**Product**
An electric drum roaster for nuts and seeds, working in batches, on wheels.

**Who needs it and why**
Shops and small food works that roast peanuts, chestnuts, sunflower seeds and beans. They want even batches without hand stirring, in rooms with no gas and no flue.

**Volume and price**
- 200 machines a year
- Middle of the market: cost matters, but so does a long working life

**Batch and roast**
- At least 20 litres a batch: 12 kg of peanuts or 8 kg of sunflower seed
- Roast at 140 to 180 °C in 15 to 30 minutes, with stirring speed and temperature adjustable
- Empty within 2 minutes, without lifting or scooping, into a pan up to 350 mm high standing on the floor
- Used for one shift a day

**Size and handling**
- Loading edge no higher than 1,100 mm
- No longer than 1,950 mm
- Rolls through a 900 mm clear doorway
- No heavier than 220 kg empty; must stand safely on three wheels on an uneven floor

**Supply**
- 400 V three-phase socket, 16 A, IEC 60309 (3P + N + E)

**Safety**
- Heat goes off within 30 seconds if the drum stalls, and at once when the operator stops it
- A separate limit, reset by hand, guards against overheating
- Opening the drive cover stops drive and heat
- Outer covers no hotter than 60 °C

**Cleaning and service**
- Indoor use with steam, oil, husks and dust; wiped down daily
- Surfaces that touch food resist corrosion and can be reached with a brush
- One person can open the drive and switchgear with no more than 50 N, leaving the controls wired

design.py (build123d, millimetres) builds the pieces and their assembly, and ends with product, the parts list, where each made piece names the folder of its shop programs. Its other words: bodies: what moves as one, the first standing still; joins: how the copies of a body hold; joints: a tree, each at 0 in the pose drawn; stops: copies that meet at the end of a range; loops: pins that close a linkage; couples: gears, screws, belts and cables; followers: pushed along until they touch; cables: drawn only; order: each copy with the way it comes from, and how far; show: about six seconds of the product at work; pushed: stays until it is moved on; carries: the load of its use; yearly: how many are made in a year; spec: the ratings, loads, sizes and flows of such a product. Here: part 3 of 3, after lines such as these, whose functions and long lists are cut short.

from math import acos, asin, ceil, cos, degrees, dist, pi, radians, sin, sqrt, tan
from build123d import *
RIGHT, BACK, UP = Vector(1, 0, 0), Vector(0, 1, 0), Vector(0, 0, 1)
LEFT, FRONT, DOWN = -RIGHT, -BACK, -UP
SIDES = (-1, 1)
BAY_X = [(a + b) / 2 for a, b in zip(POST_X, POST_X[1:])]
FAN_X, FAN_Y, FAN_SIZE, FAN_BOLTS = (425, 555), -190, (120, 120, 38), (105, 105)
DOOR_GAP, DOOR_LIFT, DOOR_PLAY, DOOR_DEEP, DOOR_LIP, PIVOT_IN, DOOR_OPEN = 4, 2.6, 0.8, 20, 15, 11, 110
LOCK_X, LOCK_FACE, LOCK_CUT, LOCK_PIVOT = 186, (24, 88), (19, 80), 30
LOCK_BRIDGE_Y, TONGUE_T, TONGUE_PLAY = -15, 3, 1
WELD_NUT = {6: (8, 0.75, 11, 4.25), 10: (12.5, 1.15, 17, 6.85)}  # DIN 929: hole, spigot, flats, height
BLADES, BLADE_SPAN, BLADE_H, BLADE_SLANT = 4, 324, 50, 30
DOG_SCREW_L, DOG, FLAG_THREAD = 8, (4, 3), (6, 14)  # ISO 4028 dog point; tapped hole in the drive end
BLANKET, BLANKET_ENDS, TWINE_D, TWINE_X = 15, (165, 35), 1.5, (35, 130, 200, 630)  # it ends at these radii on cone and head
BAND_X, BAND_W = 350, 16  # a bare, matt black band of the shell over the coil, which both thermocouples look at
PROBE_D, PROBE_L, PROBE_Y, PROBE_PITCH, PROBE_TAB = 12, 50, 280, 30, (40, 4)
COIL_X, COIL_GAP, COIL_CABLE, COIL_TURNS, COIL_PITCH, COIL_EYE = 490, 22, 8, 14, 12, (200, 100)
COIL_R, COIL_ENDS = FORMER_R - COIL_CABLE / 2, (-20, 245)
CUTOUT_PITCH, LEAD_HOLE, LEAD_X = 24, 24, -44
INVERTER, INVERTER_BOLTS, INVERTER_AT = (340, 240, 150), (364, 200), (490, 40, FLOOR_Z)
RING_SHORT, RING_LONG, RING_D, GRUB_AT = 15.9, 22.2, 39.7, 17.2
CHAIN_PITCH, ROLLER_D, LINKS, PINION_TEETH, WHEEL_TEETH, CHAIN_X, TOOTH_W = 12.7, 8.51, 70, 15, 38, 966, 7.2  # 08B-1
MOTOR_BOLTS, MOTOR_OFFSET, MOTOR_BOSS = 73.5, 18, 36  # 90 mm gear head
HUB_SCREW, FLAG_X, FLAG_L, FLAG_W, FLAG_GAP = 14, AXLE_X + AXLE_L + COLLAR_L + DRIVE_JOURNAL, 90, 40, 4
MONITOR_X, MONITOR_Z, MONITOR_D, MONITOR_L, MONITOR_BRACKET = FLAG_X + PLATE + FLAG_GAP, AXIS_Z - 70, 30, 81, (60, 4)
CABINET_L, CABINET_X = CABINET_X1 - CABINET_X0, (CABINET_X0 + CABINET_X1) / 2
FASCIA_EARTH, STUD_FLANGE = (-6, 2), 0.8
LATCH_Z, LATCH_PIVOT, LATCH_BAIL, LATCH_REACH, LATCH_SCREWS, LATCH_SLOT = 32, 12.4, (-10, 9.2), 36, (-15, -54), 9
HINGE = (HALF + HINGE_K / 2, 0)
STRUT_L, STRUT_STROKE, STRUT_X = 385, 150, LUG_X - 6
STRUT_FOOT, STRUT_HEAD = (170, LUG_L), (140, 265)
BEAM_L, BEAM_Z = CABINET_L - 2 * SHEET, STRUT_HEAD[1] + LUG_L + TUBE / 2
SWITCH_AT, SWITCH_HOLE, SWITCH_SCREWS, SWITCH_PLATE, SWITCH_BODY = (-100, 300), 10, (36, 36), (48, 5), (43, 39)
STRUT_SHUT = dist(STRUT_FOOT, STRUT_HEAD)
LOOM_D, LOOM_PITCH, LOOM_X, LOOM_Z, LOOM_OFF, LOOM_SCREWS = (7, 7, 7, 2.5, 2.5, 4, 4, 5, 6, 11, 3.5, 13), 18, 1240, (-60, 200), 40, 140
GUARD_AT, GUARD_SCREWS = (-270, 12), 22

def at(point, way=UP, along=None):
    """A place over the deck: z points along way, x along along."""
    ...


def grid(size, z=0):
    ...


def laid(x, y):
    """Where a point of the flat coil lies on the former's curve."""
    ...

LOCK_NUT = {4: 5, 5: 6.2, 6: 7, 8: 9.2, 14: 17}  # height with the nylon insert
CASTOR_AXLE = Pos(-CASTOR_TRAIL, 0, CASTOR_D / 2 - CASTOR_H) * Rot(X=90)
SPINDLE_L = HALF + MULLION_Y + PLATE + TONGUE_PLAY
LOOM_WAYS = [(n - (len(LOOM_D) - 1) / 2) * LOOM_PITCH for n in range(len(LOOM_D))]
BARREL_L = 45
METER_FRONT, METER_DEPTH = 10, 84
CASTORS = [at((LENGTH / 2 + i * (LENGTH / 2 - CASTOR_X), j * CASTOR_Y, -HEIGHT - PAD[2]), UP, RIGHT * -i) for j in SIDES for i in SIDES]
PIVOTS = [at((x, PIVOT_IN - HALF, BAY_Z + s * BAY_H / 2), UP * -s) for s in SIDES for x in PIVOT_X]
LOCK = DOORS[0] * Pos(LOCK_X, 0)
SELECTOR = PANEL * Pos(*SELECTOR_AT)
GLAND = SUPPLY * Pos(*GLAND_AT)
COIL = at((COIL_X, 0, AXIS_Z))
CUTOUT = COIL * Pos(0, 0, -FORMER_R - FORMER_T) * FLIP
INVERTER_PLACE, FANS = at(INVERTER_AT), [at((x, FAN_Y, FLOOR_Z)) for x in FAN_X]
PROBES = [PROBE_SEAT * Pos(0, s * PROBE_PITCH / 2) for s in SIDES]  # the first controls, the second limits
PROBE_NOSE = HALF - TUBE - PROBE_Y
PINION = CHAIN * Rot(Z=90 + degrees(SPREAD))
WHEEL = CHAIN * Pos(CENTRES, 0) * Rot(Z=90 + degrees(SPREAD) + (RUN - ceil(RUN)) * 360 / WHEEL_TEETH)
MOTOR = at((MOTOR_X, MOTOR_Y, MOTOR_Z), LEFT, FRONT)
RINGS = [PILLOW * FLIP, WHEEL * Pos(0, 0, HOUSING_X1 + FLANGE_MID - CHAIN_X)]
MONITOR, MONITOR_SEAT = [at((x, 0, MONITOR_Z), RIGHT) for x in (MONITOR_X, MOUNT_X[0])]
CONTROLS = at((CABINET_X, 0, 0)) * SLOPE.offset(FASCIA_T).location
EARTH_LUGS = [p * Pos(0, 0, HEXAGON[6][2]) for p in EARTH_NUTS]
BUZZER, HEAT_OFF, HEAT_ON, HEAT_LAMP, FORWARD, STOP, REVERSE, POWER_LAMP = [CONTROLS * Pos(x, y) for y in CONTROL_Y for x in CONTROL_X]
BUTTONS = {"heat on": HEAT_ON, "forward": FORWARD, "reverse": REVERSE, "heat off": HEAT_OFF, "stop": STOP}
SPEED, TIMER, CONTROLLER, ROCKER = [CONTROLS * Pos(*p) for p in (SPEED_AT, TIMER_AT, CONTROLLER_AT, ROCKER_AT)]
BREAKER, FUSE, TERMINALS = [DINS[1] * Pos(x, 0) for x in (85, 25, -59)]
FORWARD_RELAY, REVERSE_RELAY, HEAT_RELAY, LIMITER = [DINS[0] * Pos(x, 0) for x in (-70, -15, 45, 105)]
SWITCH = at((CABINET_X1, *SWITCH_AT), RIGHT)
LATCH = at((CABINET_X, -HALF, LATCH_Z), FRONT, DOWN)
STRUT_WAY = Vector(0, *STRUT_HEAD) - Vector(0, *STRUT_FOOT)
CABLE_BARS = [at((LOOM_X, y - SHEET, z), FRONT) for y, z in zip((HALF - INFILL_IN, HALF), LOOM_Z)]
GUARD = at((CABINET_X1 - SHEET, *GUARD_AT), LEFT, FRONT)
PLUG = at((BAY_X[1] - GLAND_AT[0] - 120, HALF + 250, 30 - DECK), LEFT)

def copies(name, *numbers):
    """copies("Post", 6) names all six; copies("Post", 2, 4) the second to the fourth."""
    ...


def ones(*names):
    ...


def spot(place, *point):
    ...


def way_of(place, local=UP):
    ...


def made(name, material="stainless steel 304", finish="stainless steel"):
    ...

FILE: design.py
def bought(what, material, finish, grams, *threads):
    """Each thread is (male, d, pitch, from, to); a bare number is a height on z."""
    return {"bought": what, "material": material, "finish": finish, "grams": grams, "threads": [
        {"male": male, "d": d, "pitch": pitch, "from": a if isinstance(a, list) else [0, 0, a],
         "to": b if isinstance(b, list) else [0, 0, b]} for male, d, pitch, a, b in threads]}


def put(names, way=UP, travel=60):
    return {"put": [names] if isinstance(names, str) else names, "from": list(way), "travel": travel}


def route(names, *moves):
    return {"put": [names] if isinstance(names, str) else names, "path": [list(move) for move in moves]}


def group(name, *steps):
    return {"group": name, "steps": list(steps)}

def joins(how, firsts, seconds):
    return [[a, b, how] for a in firsts for b in seconds]


def joint(name, kind, on, place, local=UP, **more):
    return {"name": name, "type": kind, "on": on, "moves": name, "at": spot(place), "axis": way_of(place, local), **more}


def strut_angle(length):
    """Angle at the cabinet's hinge between the two eyes of the gas spring."""
    a, b = dist(HINGE, STRUT_FOOT), dist(HINGE, STRUT_HEAD)
    return degrees(acos((a * a + b * b - length * length) / (2 * a * b)))


CABINET_OPEN = strut_angle(STRUT_L) - strut_angle(STRUT_SHUT)
STAINLESS = ("stainless steel 304", "stainless steel")
BARREL_THREAD = (True, 22, 1.5, 0, -14)
CASTOR = "braked plate caster, red PU wheel 100 x 32, 125 high, bolts 80 x 60, rated 150 kg"
DOOR_LOCK = "push-button quarter-turn cabinet lock 88 x 24, with key"
POWER_SELECTOR = "power selector, 22 mm potentiometer 10 k, 5 V, with dial and knob"
PILLOW_BLOCK = "pillow block UCP206, shaft 30, 42.9 high, bolts 121 apart, high-temperature food grease"
FLANGE_BEARING = "flanged bearing unit UCF206, shaft 30, bolts 83 apart, high-temperature food grease"
GEAR_MOTOR = "reversible speed-control AC gear motor 230 V 180 W, 20:1, 70 rpm, 17 N m, with capacitor, shaft 15 with key"
GAS_SPRING = "gas spring with eyes 8/18, stroke 150, length 385, 200 N"
BUTT_HINGE = "weld-on butt hinge 80 x 50 x 2 with a drive-out knurled pin, stainless, 25 kg a pair"
TOGGLE_LATCH = "toggle latch 110 x 36, wire bail, stainless, 1600 N"
START_BUTTON = "industrial push button 22 mm, one-piece, momentary, flush, 1 NO, 230 V 3 A"
STOP_BUTTON = "industrial push button 22 mm, one-piece, momentary, flush, 1 NC, 230 V 3 A"
SPEED_UNIT = "AC motor speed controller 230 V 180 W, 90 to 1400 rpm, front 60 x 100, with knob, without run switch"
TIMER_UNIT = "panel timer 48 x 48, 230 V, relay output 3 A"
CONTROLLER_UNIT = "panel temperature controller 72 x 72, 230 V, type K, 50 to 300 C, relay output 3 A"
MAIN_SWITCH = "rotary cam switch 16 A, 2 positions 0-1, 4-pole, plate 48 x 48, IP20 behind the panel"
BLANKET_SHEET = "glass-fibre insulation blanket 15 mm in glass cloth, 550 C"
ROCKER_UNIT = "rocker switch 31 x 15, cut-out 28 x 11, 1-pole, 250 V 16 A"

PIECES = {
    **{name: made(name) for name in (
        "Sill rail", "Head rail", "Rear rail", "End rail", "Post", "Cross member", "Castor pad", "Floor", "Mullion",
        "Panel tab", "End panel", "Rear panel", "Supply panel", "Left door", "Right door", "Front panel", "Axle tube",
        "Mouth stub", "Drive stub", "Mouth plate", "Drive plate", "Housing skin", "Skin rib", "Vent", "Bracket arm",
        "Bracket bar", "Gusset", "Tray end", "Tray front", "Tray rear", "Tray back", "Probe tab", "Chute",
        "Mouth rail", "Bearer", "Frame sleeve", "Bracket sleeve", "Motor mount", "Cabinet skin", "Cabinet inner end",
        "Cabinet end", "Strut lug", "Stiffener", "Deck plate", "Chain guard", "Monitor bracket", "Cabinet beam")},
    **{name: made(name, "stainless steel 430") for name in (  # magnetic, for the coil to heat
        "Drum shell", "Drum cone", "Drum neck", "Drum head", "Spider", "Blade", "Flight")},
    # Both are of a glass-cloth grade, good to 180 C; named by their resin
    **{name: made(name, "phenolic laminate", "#7a4a22 plastic") for name in ("Coil saddle", "Coil former")},
    "Control plate": made("Control plate", finish="#0aa2f0 paint"),
    "Flag": made("Flag", "mild steel S235", "zinc steel"),  # the monitor has its full range on mild steel
    "Castor plate": bought(CASTOR, "zinc steel", "zinc steel", 245),
    "Castor fork": bought(CASTOR, "zinc steel", "zinc steel", 330),
    "Castor wheel": bought(CASTOR, "polyurethane on nylon", "#7a1420 plastic", 220),
    "Rivet nut": {**bought("blind rivet nut M5, flat head, sheet 0.5-3, stainless", *STAINLESS, 2, (False, 5, 0.8, -4.3, -9.8)), "set": True},
    "Pivot bush": bought("round brass distance sleeve, 8 across, bore 5.3, 8 long", "brass", "brass", 2),
    "Weld stud": bought("weld stud M6 x 16, ISO 13918 PT, stainless", *STAINLESS, 3, (True, 6, 1, STUD_FLANGE, 16)),
    **{name: bought(f"hexagon weld nut M{d}, DIN 929, stainless", *STAINLESS, grams, (False, d, pitch, -WELD_NUT[d][1], WELD_NUT[d][3]))
       for name, d, pitch, grams in (("Weld nut", 6, 1, 3), ("M10 nut", 10, 1.5, 10))},
    # Its point drives the pillow block's ring, and stands clear of the slot's floor, so that the stub can slide
    "Dog screw": bought("set screw with dog point M6 x 8, ISO 4028, stainless", *STAINLESS, 1, (True, 6, 1, 0, DOG[1] - DOG_SCREW_L)),
    "Strut screw": bought("shoulder screw 8 x 12, M6, ISO 7379, stainless", *STAINLESS, 12, (True, 6, 1, 0, -11)),
    "Door lock": bought(DOOR_LOCK, "zinc", "chrome", 90, (False, 4, 0.7, [0, LOCK_BRIDGE_Y, -16], [0, LOCK_BRIDGE_Y, -4])),
    "Door lock handle": bought(DOOR_LOCK, "zinc", "chrome", 40, (False, 4, 0.7, 0.2 - SPINDLE_L - TONGUE_T, 12.2 - SPINDLE_L - TONGUE_T)),
    "Lock bridge": bought("fixing bridge for a cabinet lock 19 wide", "zinc steel", "zinc steel", 25),
    "Lock tongue": bought("quarter-turn tongue 46 long, square hole 6", "zinc steel", "zinc steel", 15),
    "Door lock button": bought(DOOR_LOCK, "abs", "red plastic", 2),
    "Power selector": bought(POWER_SELECTOR, "pa66", "#0a84e0 plastic", 35, BARREL_THREAD),
    "Power knob": bought(POWER_SELECTOR, "aluminium", "chrome", 25),
    "Power knob cap": bought(POWER_SELECTOR, "abs", "black plastic", 6),
    "Inverter": bought("enclosed induction heating inverter 400 V 8 kW, 20 to 30 kHz, with fan and overheat trip", "steel", "grey paint", 7500),
    "Cooling fan": bought("guarded axial fan 230 V 20 W, 160 m3/h, 120 square", "aluminium", "black paint", 580),
    "Coil": bought("glass-covered stranded copper induction cable 16 mm2, 18.5 m, 500 C", "copper", "#d8c8a0 fabric", 3100),
    "Thermal cut-out": bought("ceramic bimetal disc thermostat, thermal cut-out 140 C, opens when hot, 10 A", "steatite ceramic", "white ceramic", 8),
    "Insulation": bought(BLANKET_SHEET, "glass fibre felt", "white fabric", 720),
    "Head insulation": bought(BLANKET_SHEET, "glass fibre felt", "white fabric", 1830),
    "Glass twine": {**bought("glass-fibre twine 1.5 mm, 550 C", "glass fibre cord", "white fabric", 4), "flexible": True},
    "Thermocouple": bought("infrared thermocouple M12 x 50, type K output, reads 0 to 500 C, spot 6 at 50, body to 100 C", *STAINLESS, 40,
                           (True, PROBE_D, 1, PROBE_NOSE - PROBE_L, PROBE_NOSE)),
    "Temperature limiter": bought("safety temperature limiter, thermal cut-out 230 V 3 A, type K, opens at 330 C or on a broken lead, "
                                  "reset by hand, clip for 35 mm rail", "pa66", "grey plastic", 160),
    "Main switch": bought(MAIN_SWITCH, "pa6", "black plastic", 75, *[(False, 4, 0.7, spot(p), spot(p, 0, 0, -12)) for p in grid(SWITCH_SCREWS)]),
    "Main switch plate": bought(MAIN_SWITCH, "abs", "yellow plastic", 9),
    "Main switch knob": bought(MAIN_SWITCH, "pa6", "red plastic", 8),
    "Latch buffer": bought("rubber foot with stud 20 x 10, M4 x 10, 70 Shore A, 40 kg", "rubber", "black rubber", 7, (True, 4, 0.7, 0, -10)),
    "Pillow block": bought(PILLOW_BLOCK, "cast iron", "black paint", 1160),
    "Pillow block ring": bought(PILLOW_BLOCK, "bearing steel 100Cr6", "bright steel", 140, (False, 6, 1, [15, 0, GRUB_AT], [RING_D / 2, 0, GRUB_AT])),
    "Flange bearing": bought(FLANGE_BEARING, "cast iron", "black paint", 960),
    "Flange bearing ring": bought(FLANGE_BEARING, "bearing steel 100Cr6", "blackened steel", 140, (False, 6, 1, [15, 0, GRUB_AT], [RING_D / 2, 0, GRUB_AT])),
    "Gear motor": bought(GEAR_MOTOR, "aluminium", "grey paint", 5300, *[
        (False, 6, 1, spot(p, 0, MOTOR_OFFSET, 0), spot(p, 0, MOTOR_OFFSET, -16)) for p in grid([MOTOR_BOLTS] * 2)]),
    "Gear motor shaft": bought(GEAR_MOTOR, "steel C45", "bright steel", 80),
    "Motor sprocket": bought("sprocket 08B-1, 15 teeth, bore 15, keyway 5", "steel C45", "steel", 370, (False, 6, 1, [0, 7.5, HUB_SCREW], [0, 22.5, HUB_SCREW])),
    "Drum sprocket": bought("sprocket 08B-1, 38 teeth, bore 30, keyway 8", "steel C45", "steel", 1450, (False, 6, 1, [0, 15, HUB_SCREW], [0, 35, HUB_SCREW])),
    "Key": bought("round-ended shaft key 8 x 7, 25 long, to DIN 6885", "steel C45", "bright steel", 10),
    "Chain": bought(f"roller chain 08B-1, simplex, {LINKS} pitches", "steel", "grey steel", 620),
    "Gas spring rod": bought(GAS_SPRING, "steel C35", "chrome", 95),
    "Gas spring tube": bought(GAS_SPRING, "mild steel S235", "black paint", 133),
    "Hinge lower leaf": bought(BUTT_HINGE, *STAINLESS, 40),
    "Hinge pin": bought(BUTT_HINGE, *STAINLESS, 8),
    "Hinge upper leaf": bought(BUTT_HINGE, *STAINLESS, 36),
    "Latch base": bought(TOGGLE_LATCH, *STAINLESS, 31),
    "Latch lever": bought(TOGGLE_LATCH, *STAINLESS, 45),
    "Latch bail": bought(TOGGLE_LATCH, *STAINLESS, 14),
    "Latch catch": bought("catch plate for toggle latch 110, 36 wide, stainless, 2500 N", *STAINLESS, 15),
    "Blind rivet": {**bought("stainless blind rivet 4.8 x 10, dome head 9.5", *STAINLESS, 2), "set": True},
    "Start button": bought(START_BUTTON, "pa66", "chrome", 25, BARREL_THREAD),
    "Start button cap": bought(START_BUTTON, "pc", "#18c060 plastic", 2.5),
    "Stop button": bought(STOP_BUTTON, "pa66", "chrome", 25, BARREL_THREAD),
    "Stop button cap": bought(STOP_BUTTON, "pc", "#e01038 plastic", 2.5),
    "Heat lamp": bought("green LED indicator lamp 230 V 0.5 W, one-piece, for a 22 mm hole", "pc", "#08a040 plastic", 17, BARREL_THREAD),
    "Power lamp": bought("red LED indicator lamp 230 V 0.5 W, one-piece, for a 22 mm hole", "pc", "#e02040 plastic", 17, BARREL_THREAD),
    "Buzzer": bought("flashing panel buzzer 22 mm, 230 V AC, screw terminals", "pc", "#801028 plastic", 20, BARREL_THREAD),
    "Ring nut": bought("ring nut M22 x 1.5 for panel devices", "pa66", "black plastic", 2, (False, 22, 1.5, 0, 5)),
    "Speed controller": bought(SPEED_UNIT, "abs", "#56806e plastic", 190),
    "Speed knob": bought(SPEED_UNIT, "abs", "#486e60 plastic", 6),
    "Timer": bought(TIMER_UNIT, "abs", "white plastic", 130),
    "Timer display": bought(TIMER_UNIT, "acrylic", "black plastic", 1),
    "Timer clamp": bought("ratchet mounting clip for a 48 x 48 panel instrument", "abs", "grey plastic", 6),
    "Temperature controller": bought(CONTROLLER_UNIT, "abs", "#20283a plastic", 200),
    "Temperature display": bought(CONTROLLER_UNIT, "acrylic", "light grey plastic", 1),
    "Temperature controller clamp": bought("ratchet mounting clip for a 72 x 72 panel instrument", "abs", "grey plastic", 9),
    "Timer switch": bought(ROCKER_UNIT, "pa66", "black plastic", 6),
    "Timer switch rocker": bought(ROCKER_UNIT, "pc", "red plastic", 2),
    "DIN rail": bought("top-hat rail 35 x 7.5, 310 long", "zinc steel", "zinc steel", 105),
    "Circuit breaker": bought("circuit breaker, 4-pole, 400 V 16 A, clip for 35 mm rail", "pa66", "white plastic", 440),
    "Control fuse": bought("fuse holder with fuse 4 A 230 V, clip for 35 mm rail", "pa66", "white plastic", 60),
    "Terminal block": bought("terminal block, 24 ways, 4 mm2, 400 V, clip for 35 mm rail", "pa66", "grey plastic", 170),
    "Contactor": bought("contactor 3-pole 400 V 18 A, coil 230 V, 2 NO + 1 NC auxiliary, for any position, clip for 35 mm rail", "pa66", "dark grey plastic", 330),
    "Cable gland": bought("nylon cable gland with cord clamp, M25 x 1.5, for 13 mm cord", "pa6", "light grey plastic", 19, (True, 25, 1.5, 0, -10)),
    "Gland nut": bought("locknut M25 x 1.5 for cable gland", "pa6", "light grey plastic", 3, (False, 25, 1.5, 0, 6)),
    "Cable clamp": bought(f"strain-relief cable clamp bar, {len(LOOM_D)} ways, with rubber inserts", "pa6", "black plastic", 120, *[
        (False, 5, 0.8, [s * LOOM_SCREWS / 2, 0, 0], [s * LOOM_SCREWS / 2, 0, 14]) for s in SIDES]),
    "Guard switch": bought("inductive proximity switch, block 36 x 18 x 18, 230 V AC 0.5 A, 2-wire NO, range 8", "pbt", "yellow plastic", 40, *[
        (False, 4, 0.7, [s * GUARD_SCREWS / 2, 0, 0], [s * GUARD_SCREWS / 2, 0, 12]) for s in SIDES]),
    "Rotation monitor": bought("inductive rotation monitor M30 x 81, 230 V AC 0.35 A, 2-wire, range 10, opens under 6 pulses a minute, start delay 9 s",
                               "brass", "nickel", 300, (True, MONITOR_D, 1.5, 0, 57)),
    "Monitor nut": bought("sensor locknut M30 x 1.5, 36 across flats", "brass", "nickel", 17, (False, MONITOR_D, 1.5, 0, 5)),
    "Earth lug": bought("insulated cable lug, ring 12 for a stud M6, wire 2.5 mm2", "copper, tinned", "tin", 1.2),
    "Plug": bought("mains plug IEC 60309, 400 V 16 A, 3P + N + E", "pa6", "red plastic", 160),
    # Set screws, and screws in tapped holes, rivet nuts and M3 nuts, get a thread-locking compound.
    **{name: {"bought": size, "finish": "stainless steel"} for name, size in {
        "Cut-out screw": "ISO7045 M3x6", "Panel screw": "ISO7045 M4x6", "Skin screw": "ISO4017 M4x8", "M4 screw": "ISO7045 M4x10",
        "Speed screw": "ISO7045 M4x12", "Fan screw": "ISO7045 M4x45", "M5 screw": "ISO7045 M5x12", "Pivot screw": "ISO4017 M5x20",
        "M6 bolt": "ISO4017 M6x12", "Motor bolt": "ISO4017 M6x16", "Earth stud": "ISO4017 M6x20", "Castor bolt": "ISO4017 M8x20",
        "M8 bolt": "ISO4017 M8x50", "Saddle bolt": "ISO4017 M8x55", "M10 bolt": "ISO4017 M10x30", "M14 bolt": "ISO4017 M14x80",
        "Flag bolt": "ISO4017 M6x12", "Set screw": "ISO4026 M6x12", "Grub screw": "ISO4026 M6x6", "Switch screw": "ISO7045 M4x16",
        "Cut-out nut": "ISO4032 M3", "Earth nut": "ISO4032 M6", "Probe nut": "ISO4035 M12x1",
        "M8 washer": "ISO7089 M8", "M14 washer": "ISO7089 M14", **{f"M{d} nut": f"ISO10511 M{d}" for d in LOCK_NUT}}.items()},
    "Pivot washer": {"bought": "NYLON M8"},
}

DRUM = [*ones("Drum shell", "Drum cone", "Drum neck", "Drum head", "Spider", "Axle tube", "Mouth stub", "Drive stub"),
        *copies("Blade", 2 * BLADES), *copies("Flight", BLADES)]
BUTTON_CAPS = copies("Start button cap", 3) + copies("Stop button cap", 2)
BUTTON_BARRELS = copies("Start button", 3) + copies("Stop button", 2)
SIGNALS = ones("Heat lamp", "Power lamp", "Buzzer")
TIMER_PARTS, CONTROLLER_PARTS = ones("Timer", "Timer display"), ones("Temperature controller", "Temperature display")
METER_CLAMPS = ones("Timer clamp", "Temperature controller clamp")
FRONT_GEAR, REAR_GEAR = [*copies("Contactor", 3), "Temperature limiter-1"], ones("Circuit breaker", "Control fuse", "Terminal block")
BLANKETS, TWINES = ones("Insulation", "Head insulation"), copies("Glass twine", len(TWINE_X))
LOW_RAILS, TOP_RAILS = ["Sill rail-1", "Rear rail-1"], ["Head rail-1", "Rear rail-2"]
NORMAL = Vector(way_of(CONTROLS))

BODIES = {
    "frame": ["Sill rail-1"],
    "drum": [*DRUM, *BLANKETS, *TWINES, "Set screw-2",
             *ones("Pillow block ring", "Flange bearing ring", "Dog screw", "Grub screw", "Drum sprocket", "Key", "Flag", "Flag bolt")],
    "motor": ones("Gear motor shaft", "Motor sprocket", "Set screw"),
    "left door": [*ones("Left door", "Door lock", "Door lock button", "Lock bridge"), "M4 screw-13"],
    "right door": ["Right door-1"],
    "door lock": [*ones("Door lock handle", "Lock tongue"), "M4 screw-14"],
    "cabinet": [*ones("Cabinet skin", "Cabinet inner end", "Cabinet end", "Latch base", "Control plate", "Speed controller",
                      "Timer switch", "Timer switch rocker", "Cabinet beam", "Latch buffer",
                      "Main switch", "Main switch plate"), *copies("Switch screw", 4),
                "Panel tab-5", "Strut lug-2", "Strut screw-2", "M6 nut-9", *copies("Hinge upper leaf", 2), "Cable clamp-2", "Guard switch-1",
                "Earth stud-2", "Weld stud-1", *copies("Earth nut", 2, 3), *copies("Earth lug", 2, 3), *copies("M6 nut", 6, 7),
                *BUTTON_BARRELS, *SIGNALS, *TIMER_PARTS, *CONTROLLER_PARTS, *METER_CLAMPS, *copies("Ring nut", 8),
                *copies("DIN rail", 2), *REAR_GEAR, *FRONT_GEAR, *copies("M4 screw", 12), *copies("Speed screw", 2),
                *copies("M4 nut", 12), *copies("M5 screw", 3, 6), *copies("M5 nut", 2)],
    "latch": ["Latch lever-1"],
    "bail": ["Latch bail-1"],
    "strut": ["Gas spring rod-1"],
    "strut stroke": ["Gas spring tube-1"],
    "main switch": ["Main switch knob-1"],
    "speed": ["Speed knob-1"],
    "power": ones("Power knob", "Power knob cap"),
    **{name: [cap] for name, cap in zip(BUTTONS, BUTTON_CAPS)},
    **{f"swivel {n}": [f"Castor fork-{n}"] for n in range(1, 5)},
    **{f"wheel {n}": [f"Castor wheel-{n}"] for n in range(1, 5)},
}

JOINS = [  # welds are TIG: seams that touch food are full, other sheet is stitched, vents and weld nuts are tacked
    *joins("weld", LOW_RAILS, copies("End rail", 2) + copies("Cross member", 2) + ["Floor-1"]),
    *joins("weld", TOP_RAILS, ["Mouth rail-1", "End rail-3", "Deck plate-1", *copies("Bearer", 5)]),
    ["Deck plate-1", "Bearer-3", "weld"], ["Monitor bracket-1", "Bearer-4", "weld"], ["Strut lug-1", "Bearer-5", "weld"],
    *[[f"Frame sleeve-{2 * n + k}", host, "weld"] for k in (1, 2)
      for n, host in enumerate(["Mouth rail-1", *copies("Bearer", 3, 5), *copies("Bearer", 2)])],
    *joins("weld", ["Bracket bar-1"], copies("Bracket sleeve", 2)),
    *joins("weld", ones("Sill rail", "Head rail"), copies("Post", 3) + ["Mullion-1"]),
    *joins("weld", copies("Rear rail", 2), copies("Post", 4, 6) + ones("Rear panel", "Supply panel")),
    *joins("weld", ["Sill rail-1"], ["Castor pad-1", "Castor pad-2", "Panel tab-1", "Panel tab-3"]),
    *joins("weld", ["Head rail-1"], ["Panel tab-2", "Panel tab-4"]),
    *joins("weld", ["Rear rail-1"], copies("Castor pad", 3, 4)),
    *joins("weld", ["End rail-1"], ["Castor pad-1", "Castor pad-3", "End panel-1"]),
    *joins("weld", ["End rail-2"], ["Castor pad-2", "Castor pad-4", "End panel-2"]),
    *joins("weld", ["Mouth rail-1"], ["End panel-1"]),
    *joins("weld", ["End rail-3"], ["End panel-2"]),
    *joins("weld", ["Rear rail-2"], ["Probe tab-1", *copies("Hinge lower leaf", 2)]),
    *[[f"Hinge pin-{n}", f"Hinge lower leaf-{n}", "press"] for n in (1, 2)],
    *joins("crimp", ["Sill rail-1"], copies("Rivet nut", 2)),
    *joins("crimp", ["Head rail-1"], copies("Rivet nut", 3, 4)),
    *joins("weld", ["Drum shell-1"], ones("Drum cone", "Drum head", "Spider") + copies("Blade", 2 * BLADES)),
    *joins("weld", ["Drum cone-1"], ["Drum neck-1"] + copies("Flight", BLADES)),
    *joins("weld", ["Axle tube-1"], ones("Drum head", "Spider", "Mouth stub", "Drive stub")),
    *joins("tie", TWINES[:2], BLANKETS[:1]), *joins("tie", TWINES[2:], BLANKETS[1:]),
    *joins("glue", BLANKETS, ["Drum shell-1"]),
    *joins("glue", ["Coil former-1"], ["Coil-1", *copies("Coil saddle", 2)]),  # laced with glass twine and bedded in silicone, good to 250 C
    *joins("weld", ["Housing skin-1"], copies("Skin rib", 2) + copies("Vent", 2)),
    *joins("weld", ones("Mouth plate", "Bracket bar"), copies("Bracket arm", 2)),
    *[[f"Gusset-{n}", other, "weld"] for n in (1, 2) for other in ("Mouth plate-1", f"Bracket arm-{n}")],
    *joins("weld", ["Mouth plate-1"], copies("Stiffener", 2) + copies("Weld nut", 8)),
    *joins("weld", ["Drive plate-1"], copies("M10 nut", 4)),
    *joins("weld", ones("Tray front", "Tray rear"), ones("Tray end", "Tray back")),
    *joins("weld", ["Cabinet skin-1"], [*ones("Cabinet inner end", "Cabinet end"), "Panel tab-5", *copies("Hinge upper leaf", 2)]),
    *joins("weld", ["Cabinet beam-1"], [*ones("Cabinet inner end", "Cabinet end"), "Strut lug-2"]),
    ["Weld stud-1", "Control plate-1", "weld"],  # by capacitor discharge, before painting
    *joins("clamp", ["DIN rail-1"], FRONT_GEAR),
    *joins("clamp", ["DIN rail-2"], REAR_GEAR),
    *joins("stake", copies("Blind rivet", 2), ["Head rail-1"]),  # set by pulling their mandrels
    [*TIMER_PARTS, "glue"], [*CONTROLLER_PARTS, "glue"],  # the windows come fixed in their instruments
    *joins("snap", ["Timer switch-1"], ["Control plate-1"]),
    *[[clip, meter, "clamp"] for clip, meter in zip(METER_CLAMPS, ones("Timer", "Temperature controller"))],
]

JOINTS = [
    joint("motor", "hinge", "frame", PINION),
    joint("drum", "hinge", "frame", WHEEL),
    joint("door lock", "hinge", "left door", LOCK * Pos(0, LOCK_PIVOT), DOWN, range=[0, 90], holds_by=ones("Door lock", "Door lock handle")),
    joint("left door", "hinge", "frame", PIVOTS[0], DOWN, range=[0, DOOR_OPEN], after={"door lock": 90}),
    joint("right door", "hinge", "frame", PIVOTS[1], range=[0, DOOR_OPEN], after={"door lock": 90, "left door": 90}),
    joint("latch", "hinge", "cabinet", LATCH * Pos(0, 0, LATCH_PIVOT), BACK, range=[0, 130], holds_by=ones("Latch bail", "Latch catch")),
    joint("bail", "hinge", "latch", LATCH * Pos(LATCH_BAIL[0], 0, LATCH_BAIL[1]), FRONT, range=[0, 180]),
    joint("cabinet", "hinge", "frame", at((CABINET_X, *HINGE), LEFT), range=[0, CABINET_OPEN], after={"latch": 90, "bail": 120},
          holds_by=ones("Gas spring rod", "Gas spring tube")),
    joint("strut", "hinge", "frame", at((STRUT_X, *STRUT_FOOT), RIGHT)),
    joint("strut stroke", "slide", "strut", at((STRUT_X, *STRUT_FOOT), STRUT_WAY), range=[0, STRUT_L - STRUT_SHUT]),
    joint("main switch", "hinge", "cabinet", SWITCH, DOWN, range=[0, 60]),
    joint("speed", "hinge", "cabinet", SPEED * Pos(0, 14), DOWN, range=[-135, 135]),
    joint("power", "hinge", "frame", SELECTOR, DOWN, range=[-135, 135]),
    *[joint(name, "slide", "cabinet", place, DOWN, range=[0, 4]) for name, place in BUTTONS.items()],
    *[joint(f"swivel {n}", "hinge", "frame", p) for n, p in enumerate(CASTORS, 1)],
    *[joint(f"wheel {n}", "hinge", f"swivel {n}", p * CASTOR_AXLE) for n, p in enumerate(CASTORS, 1)],
]

ORDER = [
    put(LOW_RAILS), put("End rail-1", LEFT), put("End rail-2", RIGHT), put(copies("Cross member", 2)),
    put(copies("Castor pad", 4), DOWN), put("Floor-1"), put(copies("Post", 6)), put(TOP_RAILS),
    put("Mouth rail-1", LEFT), put("End rail-3", RIGHT), put(copies("Bearer", 5)), put("Deck plate-1"),
    put(copies("Frame sleeve", 8)), route(copies("Frame sleeve", 9, 12), LEFT * 40, UP * 60),
    put(["Mullion-1", *copies("Panel tab", 4)], FRONT), put(ones("Strut lug", "Probe tab", "Monitor bracket"), UP, 120),
    put("End panel-1", LEFT), put("End panel-2", RIGHT), put(ones("Rear panel", "Supply panel"), BACK),
    put(copies("Hinge lower leaf", 2), BACK),  # tacked with the bare cabinet in place, then parted to fit it out
    put(copies("Rivet nut", 2), UP, 20), put(copies("Rivet nut", 3, 4), DOWN, 20),
    *[put([f"Castor {part}-{n}" for part in ("plate", "fork", "wheel")], DOWN) for n in range(1, 5)],
    put(copies("Castor bolt", 16), DOWN, 30),
    put("Inverter-1", UP, 320), put(copies("M6 bolt", 4), UP, 20), put(copies("M6 nut", 4), DOWN, 20),
    put(copies("Cooling fan", 2), UP, 320), put(copies("Fan screw", 8)), put(copies("M4 nut", 13, 20), DOWN),
    put(["Cable gland-1", "Earth stud-1"], BACK), put(ones("Gland nut", "Earth nut"), FRONT, 25),
    put("Earth lug-1", FRONT, 25), put("M6 nut-5", FRONT, 25), put("Cable clamp-1", FRONT), put(copies("M5 screw", 2), BACK),
    group("coil", put("Coil former-1"), put("Coil saddle-1", LEFT), put("Coil saddle-2", RIGHT), put("Thermal cut-out-1", DOWN),
          put(copies("Cut-out screw", 2), DOWN), put(copies("Cut-out nut", 2)), {"put": ["Coil-1"], "in_place": "wound"}),
    put("@coil", UP, 200),
    *[route(names, way * 60, DOWN * 70, FRONT * 500) for names, way in (
        (copies("M8 washer", 9, 10), RIGHT), (copies("Saddle bolt", 2), RIGHT), (copies("M8 washer", 11, 12), LEFT), (copies("Saddle bolt", 3, 4), LEFT))],
    put(copies("M8 nut", 9, 10), LEFT, 20), put(copies("M8 nut", 11, 12), RIGHT, 20),
    group("drive plate", put("Drive plate-1"), put(copies("M10 nut", 4), LEFT),
          put(ones("Flange bearing", "Flange bearing ring"), RIGHT), put(copies("M10 bolt", 4), RIGHT)),
    put("@drive plate"),
    put(copies("M8 washer", 3, 4), UP, 10), put(copies("M8 bolt", 3, 4)), put(copies("M8 nut", 3, 4), DOWN, 20),
    group("axle", put("Axle tube-1"), put("Drum head-1", RIGHT), put("Mouth stub-1", LEFT), put("Drive stub-1", RIGHT)),
    group("cone", put("Drum cone-1"), put(copies("Flight", BLADES), RIGHT, 150), put("Drum neck-1", LEFT)),
    group("drum", put("Drum shell-1"), put(copies("Blade", BLADES), LEFT, 340), put(copies("Blade", BLADES + 1, 2 * BLADES), RIGHT, 340),
          put("Spider-1", LEFT, 100), put("@axle", RIGHT, 1100), put("@cone", LEFT, 400),
          {"put": BLANKETS, "in_place": "wound"}, {"put": TWINES, "in_place": "tied"}),
    route("@drum", LEFT * 130, UP * 620),
    put("Grub screw-1", way_of(RINGS[1], RIGHT), 20),
    group("mouth plate", put("Mouth plate-1"), put(copies("Bracket arm", 2), LEFT), put("Bracket bar-1", LEFT),
          put(copies("Bracket sleeve", 2)), put(copies("Gusset", 2), LEFT), put(copies("Stiffener", 2) + copies("Weld nut", 8), RIGHT),
          put(ones("Pillow block", "Pillow block ring")), put(copies("M14 washer", 2), UP, 10),
          put(copies("M14 bolt", 2), UP, 90), put(copies("M14 nut", 2), DOWN, 30)),
    put("@mouth plate", LEFT, 250),
    put(copies("M8 washer", 2), UP, 10), put(copies("M8 bolt", 2)), route(copies("M8 nut", 2), DOWN * 50, RIGHT * 100, FRONT * 650),
    put("Dog screw-1", way_of(RINGS[0], RIGHT), 20),
    group("probe 1", put("Thermocouple-1"), put("Probe nut-1", FRONT)), group("probe 2", put("Thermocouple-2"), put("Probe nut-2", FRONT)),
    route(["@probe 1", "@probe 2"], FRONT * 16, UP * 400), put(copies("Probe nut", 3, 4), BACK),
    route("Chain guard-1", RIGHT * 52, UP * 330), put(copies("M6 bolt", 13, 14), UP, 20),
    put("Key-1", way_of(WHEEL, RIGHT), 20), route("Drum sprocket-1", RIGHT * 38, UP * 200), put("Set screw-2", way_of(WHEEL, BACK), 45),
    route("Flag-1", RIGHT * 10, UP * 200), put("Flag bolt-1", RIGHT, 20),
    group("monitor", put("Rotation monitor-1"), put("Monitor nut-1", LEFT)),
    put("@monitor", RIGHT), route("Monitor nut-2", LEFT * 31, DOWN * 60, BACK * 400),
    group("motor", put("Motor mount-1"), put(ones("Gear motor", "Gear motor shaft"), RIGHT), put(copies("Motor bolt", 4), LEFT),
          put("Motor sprocket-1", LEFT), put("Set screw-1", way_of(PINION, BACK), 20)),
    put("@motor", UP, 100),
    put(copies("M8 washer", 5, 8), UP, 10), put(copies("M8 bolt", 5, 8)), put(copies("M8 nut", 5, 8), DOWN, 20),
    {"put": ["Chain-1"], "in_place": "wound"},  # laid on open and closed with a connecting link
    group("skin", put("Housing skin-1"), put("Skin rib-1", LEFT), put("Skin rib-2", RIGHT), put(copies("Vent", 2))),
    put("@skin", UP, 620), put(copies("Skin screw", 6), LEFT, 20), put(copies("Skin screw", 7, 12), RIGHT, 20),
    put("Chute-1", LEFT, 240), put(copies("M6 bolt", 9, 12), LEFT, 20),
    group("tray", put("Tray end-1"), put("Tray front-1", FRONT), put("Tray rear-1", BACK), put("Tray back-1", RIGHT)),
    route("@tray", LEFT * 45, UP * 360),
    *[route(f"M6 bolt-{n}", LEFT * 20, way * 300) for n, way in enumerate((UP, UP, FRONT, BACK), 5)],
    group("controls", put("Control plate-1"), *[put(name, -NORMAL) for name in ("Weld stud-1", "Earth nut-3", "Earth lug-3", "M6 nut-7")],
          *[put(list(pair), NORMAL) for pair in zip(BUTTON_BARRELS, BUTTON_CAPS)],
          put(SIGNALS, NORMAL), put(copies("Ring nut", 8), -NORMAL),
          put(ones("Speed controller", "Speed knob"), NORMAL, 100),
          put(copies("Speed screw", 2), NORMAL), put(copies("M4 nut", 11, 12), -NORMAL, 100),
          put(TIMER_PARTS, NORMAL, 100), put(CONTROLLER_PARTS, NORMAL, 100), put(METER_CLAMPS, -NORMAL, 100),
          put(ones("Timer switch", "Timer switch rocker"), NORMAL)),
    group("contactors", put("DIN rail-1"), put(FRONT_GEAR, RIGHT, 320)),
    group("supply gear", put("DIN rail-2"), put(REAR_GEAR, RIGHT, 320)),
    group("cabinet", put("Cabinet skin-1"), put("Cabinet inner end-1", LEFT), put("Cabinet end-1", RIGHT),
          put(["Cabinet beam-1", "Panel tab-5"], DOWN, 330), put("Strut lug-2", DOWN, 300), put(copies("Hinge upper leaf", 2), BACK),
          route("@supply gear", DOWN * 50, FRONT * 100, DOWN * 430), put("@contactors", DOWN, 480),
          put(copies("M4 screw", 7, 10)), put(copies("M4 nut", 7, 8), DOWN, 480), route(copies("M4 nut", 9, 10), DOWN * 110, FRONT * 60, DOWN * 370),
          put("@controls", NORMAL, 120), put(copies("M4 screw", 6), NORMAL), put(copies("M4 nut", 6), -NORMAL, 15),
          put("Cable clamp-2", DOWN, 220), put(["Earth stud-2", *copies("M5 screw", 3, 4)], BACK),
          put("Earth nut-2", FRONT), put("Earth lug-2", FRONT), put("M6 nut-6", FRONT),
          put(ones("Guard switch", "Latch buffer"), DOWN), put(copies("M4 screw", 11, 12), RIGHT),
          put("Main switch-1", LEFT), put(ones("Main switch plate", "Main switch knob"), RIGHT), put(copies("Switch screw", 4), RIGHT)),
    put(ones("Gas spring rod", "Gas spring tube"), LEFT, 20), put("Strut screw-1", LEFT, 30), put("M6 nut-8", RIGHT, 20),
    put("@cabinet", UP, 480), put("Hinge pin-1", LEFT, 90), put("Hinge pin-2", RIGHT, 90),
    put("Latch catch-1", FRONT), put(copies("Blind rivet", 2), FRONT),
    route(ones("Latch base", "Latch lever", "Latch bail"), DOWN * 6, FRONT * 40),
    route(copies("M5 screw", 5, 6), FRONT * 12.2, UP * 80), route(copies("M5 nut", 2), BACK * 50, DOWN * 200, FRONT * 100),
    *[route(name, way * 42, DOWN * 420, FRONT * 650) for name, way in (("Strut screw-2", LEFT), ("M6 nut-9", RIGHT))],
    group("left door", put("Left door-1"), put(ones("Door lock", "Door lock handle", "Door lock button"), FRONT),
          put("Lock bridge-1", BACK), put("M4 screw-13", BACK)),
    put(copies("Pivot washer", 4), FRONT), put("Right door-1", FRONT), put("@left door", FRONT),
    *[route(f"Pivot {part}-{n}", Vector(way_of(p)) * 60, BACK * 100, RIGHT * (BAY_X[1] - p.position.X), FRONT * 150)
      for n, p in enumerate(PIVOTS, 1) for part in ("bush", "screw")],
    *[route(name, BACK * 60, RIGHT * 700, FRONT * 150) for name in ("Lock tongue-1", "M4 screw-14")],
    group("front panel", put("Front panel-1"), put(ones("Power selector", "Power knob", "Power knob cap"), FRONT), put("Ring nut-9", BACK)),
    put("@front panel", FRONT), put(copies("Panel screw", 4), FRONT),
    put("Plug-1", BACK),
]


def terminal(place, x, y, z, way=DOWN, body="cabinet"):
    """Where a wire ends, and the way it leaves."""
    return [body, spot(place, x, y, z), way_of(place, way)]


def via(x, y, z, way, body="frame"):
    return terminal(at((0, 0, 0)), x, y, z, way, body)


def ways(place, high, count, pitch):
    """The rear and the front row of screws on a piece of switchgear."""
    return [[terminal(place, (n - (count - 1) / 2) * pitch, s * 31, high - 15, UP) for n in range(count)] for s in SIDES]


def pins(place, depth, count=2, pitch=10):
    return [terminal(place, (n - (count - 1) / 2) * pitch, 0, -depth) for n in range(count)]


def cable(d, colour, *points):
    *run, (body, end, way) = points
    return {"d": d, "finish": f"{colour} rubber", "through": [*run, [body, end, [-w for w in way]]]}


def past_hinge(n, way=DOWN):
    """Over the beam to way n of the two cable clamps; the slack between them lets the cabinet tip back."""
    low, high = [terminal(p, LOOM_WAYS[n], 0, LOOM_OFF, BACK * way.Z, body) for p, body in zip(CABLE_BARS, ("frame", "cabinet"))]
    x = LOOM_X + LOOM_WAYS[n]
    loop = [via(x, 200, BEAM_Z + 45, FRONT * way.Z, "cabinet"), high, via(x, 220, 90, way, "cabinet"), low]
    return loop if way == DOWN else loop[::-1]


(MAINS_IN, MAINS_OUT), ((FUSE_IN,), (FUSE_OUT,)) = ways(BREAKER, 75, 4, 18), ways(FUSE, 75, 1, 18)
BLOCK_IN, BLOCK_OUT = ways(TERMINALS, 55, 24, 6)  # 0-6 live, 7-14 neutral and 15-19 earth are bridged; 20-23 take the cord
LIVE, NEUTRAL, EARTH = BLOCK_OUT[:7], BLOCK_OUT[7:15], BLOCK_IN[15:18]
SWITCH_IN, SWITCH_OUT = [[terminal(SWITCH * Rot(Z=turn), SWITCH_BODY[0] / 2, y, -z, RIGHT) for y in (-11, 11) for z in (24, 34)] for turn in (0, 90)]
LIMIT_IN, LIMIT_OUT = ways(LIMITER, 75, 3, 10)  # 0 supply, 1 contact, 2 thermocouple
# Each contactor: 0-2 poles, 3 hold, 4 auxiliary (NO), 5 interlock (NC), 6 coil.
(FWD_IN, FWD_OUT), (REV_IN, REV_OUT), (HEAT_IN, HEAT_OUT) = [ways(p, 80, 7, 6) for p in (FORWARD_RELAY, REVERSE_RELAY, HEAT_RELAY)]
PIN = {name: pins(place, BARREL_L) for name, place in {**BUTTONS, "buzzer": BUZZER, "heat lamp": HEAT_LAMP, "power lamp": POWER_LAMP}.items()}
PIN |= {"speed": pins(SPEED, 90, 4), "timer": pins(TIMER, METER_DEPTH, 3), "controller": pins(CONTROLLER, METER_DEPTH, 4),
        "rocker": pins(ROCKER, 22, 2, 5)}
INVERTER_WAYS = [terminal(INVERTER_PLACE, x, INVERTER[1] / 2 + 20, INVERTER[2] - 30, BACK, "frame") for x in (-80, -45, 10, 50, 90)]
MOTOR_WAYS = [terminal(MOTOR, x, MOTOR_OFFSET + 70, -130, BACK, "frame") for x in (-15, 0, 15)]
CUTOUT_TABS = [terminal(CUTOUT, 0, s * 5, 22, UP, "frame") for s in SIDES]
GUARD_LEADS = [terminal(GUARD, s * 4, 9, 12, BACK) for s in SIDES]
STUDS = [terminal(p, 21.5, 0, 2, RIGHT, body) for p, body in zip(EARTH_LUGS, ("frame", "cabinet", "cabinet"))]
FAN_LEADS = [terminal(p, s * FAN_SIZE[0] / 2, 0, 20, RIGHT * s, "frame") for p, s in zip(FANS, SIDES)]
MONITOR_LEADS = [terminal(MONITOR, s * 3, 0, MONITOR_L, UP, "frame") for s in SIDES]  # they leave through its insulated cap
COIL_LEADS = [terminal(COIL, *laid(x, COIL_EYE[1] / 2 + n * COIL_PITCH), way, "frame") for x, n, way in zip(COIL_ENDS, (0, COIL_TURNS), (LEFT, RIGHT))]
CABLES = [
    # Supply: five-core cord to its terminals, main switch, breaker; switched off, only the cord's four ways stay live
    cable(13, "black", terminal(PLUG, 0, 0, 0, DOWN, "frame"), terminal(GLAND, 0, 0, 30, DOWN, "frame"),
          terminal(GLAND, 0, 0, -20, DOWN, "frame"), *past_hinge(11, UP), BLOCK_IN[20]),
    *[cable(3.5, colour, a, b) for run in ((BLOCK_OUT[20:], SWITCH_IN), (SWITCH_OUT, MAINS_IN))
      for colour, a, b in zip(("brown", "black", "grey", "blue"), *run)],
    *[cable(3.5, "green", a, b) for a, b in zip(EARTH, STUDS[:0:-1])], cable(3.5, "green", EARTH[2], *past_hinge(10), STUDS[0]),
    cable(2.5, "brown", MAINS_OUT[0], FUSE_IN), cable(2.5, "brown", FUSE_OUT, BLOCK_IN[0]), cable(2.5, "blue", MAINS_OUT[3], BLOCK_IN[7]),
    # Heat: breaker, contactor, inverter, coil
    *[cable(3.5, "brown", a, b) for a, b in zip(MAINS_OUT[:3], HEAT_IN)],

    cable(11, "black", HEAT_OUT[1], *past_hinge(9), via(800, 240, -130, LEFT), INVERTER_WAYS[4]),

    cable(COIL_CABLE, "#d8c8a0", COIL_LEADS[0], terminal(COIL, *laid(LEAD_X - LEAD_HOLE / 2, COIL_EYE[1] / 2) * 1.08, DOWN, "frame"),
          via(400, 220, -90, DOWN), INVERTER_WAYS[0]),
    cable(COIL_CABLE, "#d8c8a0", COIL_LEADS[1], via(800, 192, 97, RIGHT), via(843, 215, 0, DOWN), via(700, 290, -190, LEFT), INVERTER_WAYS[1]),
    # The fans air the bay of inverter and coil as long as the main switch is on
    cable(6, "black", BLOCK_IN[1], *past_hinge(8), via(900, 100, -240, FRONT), FAN_LEADS[1]),
    cable(6, "black", FAN_LEADS[1], via(630, -275, -260, LEFT), via(350, -275, -260, LEFT), FAN_LEADS[0]),
    # The controller holds the drum's wall at its setting by enabling the inverter; the selector sets the power
    cable(5, "grey", PIN["controller"][2], *past_hinge(7), via(800, 255, -130, LEFT), INVERTER_WAYS[3]),
    cable(5, "grey", terminal(SELECTOR, 0, 0, -BARREL_L, DOWN, "frame"), via(800, 220, -200, LEFT), INVERTER_WAYS[2]),
    *[cable(4, "grey", terminal(probe, 0, 0, PROBE_NOSE - PROBE_L, DOWN, "frame"), via(BAND_X + 30 + 10 * n, 335, 230 + PROBE_PITCH * n, DOWN),
            via(BAND_X + 50 + 10 * n, 305, 0, DOWN), via(500, 305, 10 * n - 90, RIGHT), via(1100, 305, 10 * n - 130, RIGHT), *past_hinge(5 + n, UP), end)
      for n, (probe, end) in enumerate(zip(PROBES, (PIN["controller"][3], LIMIT_IN[2])))],
    # Motor: speed controller, one contactor for each way, and the tachometer's lead
    *[cable(5, "black", PIN["speed"][2], row[1]) for row in (FWD_IN, REV_IN)],
    *[cable(7, "black", start, *past_hinge(n), via(LOOM_X + LOOM_WAYS[n], 120, -40, (0, -1, 1)), via(LOOM_X + LOOM_WAYS[n], -100, 200, FRONT), MOTOR_WAYS[n])
      for n, start in enumerate((FWD_OUT[1], REV_OUT[1], PIN["speed"][3]))],
    # The heat contactor's coil lies behind the forward contactor, the rotation monitor, the former's cut-out and the drum's limiter;
    # it drops 10 s after the drum stops
    cable(2.5, "red", FWD_OUT[4], *past_hinge(4), via(1190, 200, -90, FRONT), via(1170, 60, 0, UP), MONITOR_LEADS[1]),
    cable(2.5, "red", MONITOR_LEADS[0], via(1150, 60, 0, DOWN), via(800, 200, -80, LEFT), CUTOUT_TABS[0]),
    cable(2.5, "red", LIMIT_IN[1], *past_hinge(3), via(800, 180, -80, LEFT), CUTOUT_TABS[1]),
    *[cable(2.5, "red", a, b) for a, b in (
        (LIVE[0], PIN["heat off"][0]), (PIN["heat off"][1], PIN["heat on"][0]), (PIN["heat on"][1], FWD_IN[4]),
        (PIN["heat on"][0], HEAT_IN[3]), (PIN["heat on"][1], HEAT_OUT[3]), (HEAT_IN[6], PIN["heat lamp"][0]),
        (LIVE[6], LIMIT_IN[0]), (LIMIT_OUT[1], HEAT_IN[6]), (LIVE[1], GUARD_LEADS[0]), (GUARD_LEADS[1], PIN["stop"][0]),
        (PIN["stop"][1], PIN["forward"][0]), (PIN["stop"][1], PIN["reverse"][0]),
        (PIN["forward"][0], FWD_IN[3]), (PIN["forward"][1], FWD_OUT[3]), (FWD_OUT[3], REV_OUT[5]), (REV_IN[5], FWD_IN[6]),
        (PIN["reverse"][0], REV_IN[3]), (PIN["reverse"][1], REV_OUT[3]), (REV_OUT[3], FWD_OUT[5]), (FWD_IN[5], REV_IN[6]),
        (LIVE[2], PIN["speed"][0]), (LIVE[3], PIN["power lamp"][0]), (LIVE[4], PIN["controller"][0]),
        (LIVE[5], PIN["rocker"][0]), (PIN["rocker"][1], PIN["timer"][0]), (PIN["timer"][2], PIN["buzzer"][0]))],
    *[cable(2.5, "blue", a, b) for a, b in (
        *zip(NEUTRAL, [PIN[name][1] for name in ("speed", "buzzer", "heat lamp", "power lamp", "timer", "controller")] + [HEAT_OUT[6], LIMIT_OUT[0]]),
        (HEAT_OUT[6], REV_OUT[6]), (REV_OUT[6], FWD_OUT[6]))],
]

product = {
    "name": "Induction drum roaster for nuts",
    "yearly": 200,
    "pieces": PIECES, "bodies": BODIES, "joins": JOINS, "joints": JOINTS, "order": ORDER, "cables": CABLES,
    "couples": [{"follows": "drum", "drive": "motor", "between": ones("Drum sprocket", "Motor sprocket"), "belt": "Chain-1"}],
    # The bail slides off the catch as the lever opens, and is then swung clear by hand
    "followers": [{"joint": "bail", "between": [*ones("Latch bail", "Latch catch"), *copies("Blind rivet", 2)], "pushed": True}],
    "loops": [{"between": ["strut stroke", "cabinet"], "at": spot(at((STRUT_X, *STRUT_HEAD))), "axis": list(RIGHT)}],
    "stops": [{"joint": "left door", "at": 0, "between": ones("Left door", "Right door")},
              {"joint": "right door", "at": 0, "between": ones("Right door", "Mullion")},
              {"joint": "left door", "at": DOOR_OPEN, "between": ["Left door-1", "Post-1"]},
              {"joint": "right door", "at": DOOR_OPEN, "between": ["Right door-1", "Post-2"]},
              {"joint": "cabinet", "at": 0, "between": ones("Cabinet inner end", "Head rail")},
              {"joint": "cabinet", "at": CABINET_OPEN, "between": ones("Gas spring rod", "Gas spring tube")}],
    "show": [{"move": {"main switch": 60}, "seconds": 0.2},
             {"move": {"forward": 4, "speed": 90}, "seconds": 0.3},
             {"move": {"forward": 0, "heat on": 4}, "light": True, "seconds": 0.3},
             {"move": {"heat on": 0, "motor": 840}, "seconds": 2, "steady": True},
             {"move": {"stop": 4, "heat off": 4}, "light": False, "seconds": 0.2},
             {"move": {"stop": 0, "heat off": 0, "reverse": 4}, "seconds": 0.2},
             {"move": {"reverse": 0, "motor": 210}, "seconds": 1.5, "steady": True},
             {"move": {"main switch": 0, "latch": 90, "door lock": 90}, "seconds": 0.4},
             {"move": {"bail": 120}, "seconds": 0.2},
             {"move": {"cabinet": 40, "left door": 90}, "seconds": 1.2}],
    "carries": [{"on": ["Drum shell-1"], "newtons": 150}],
    "spec": {"volts": 400, "watts": 8000, "hot": {"Drum shell-1": 300}, "size": [1750, None, 1045], "grams": 196000,
             "work": [{"drive": "motor", "by": "motor", "out": "drum", "newtons": 30000, "rated": 17000}],
             "loads": [{"joint": "drum", "newton_metres": 30}]},
}
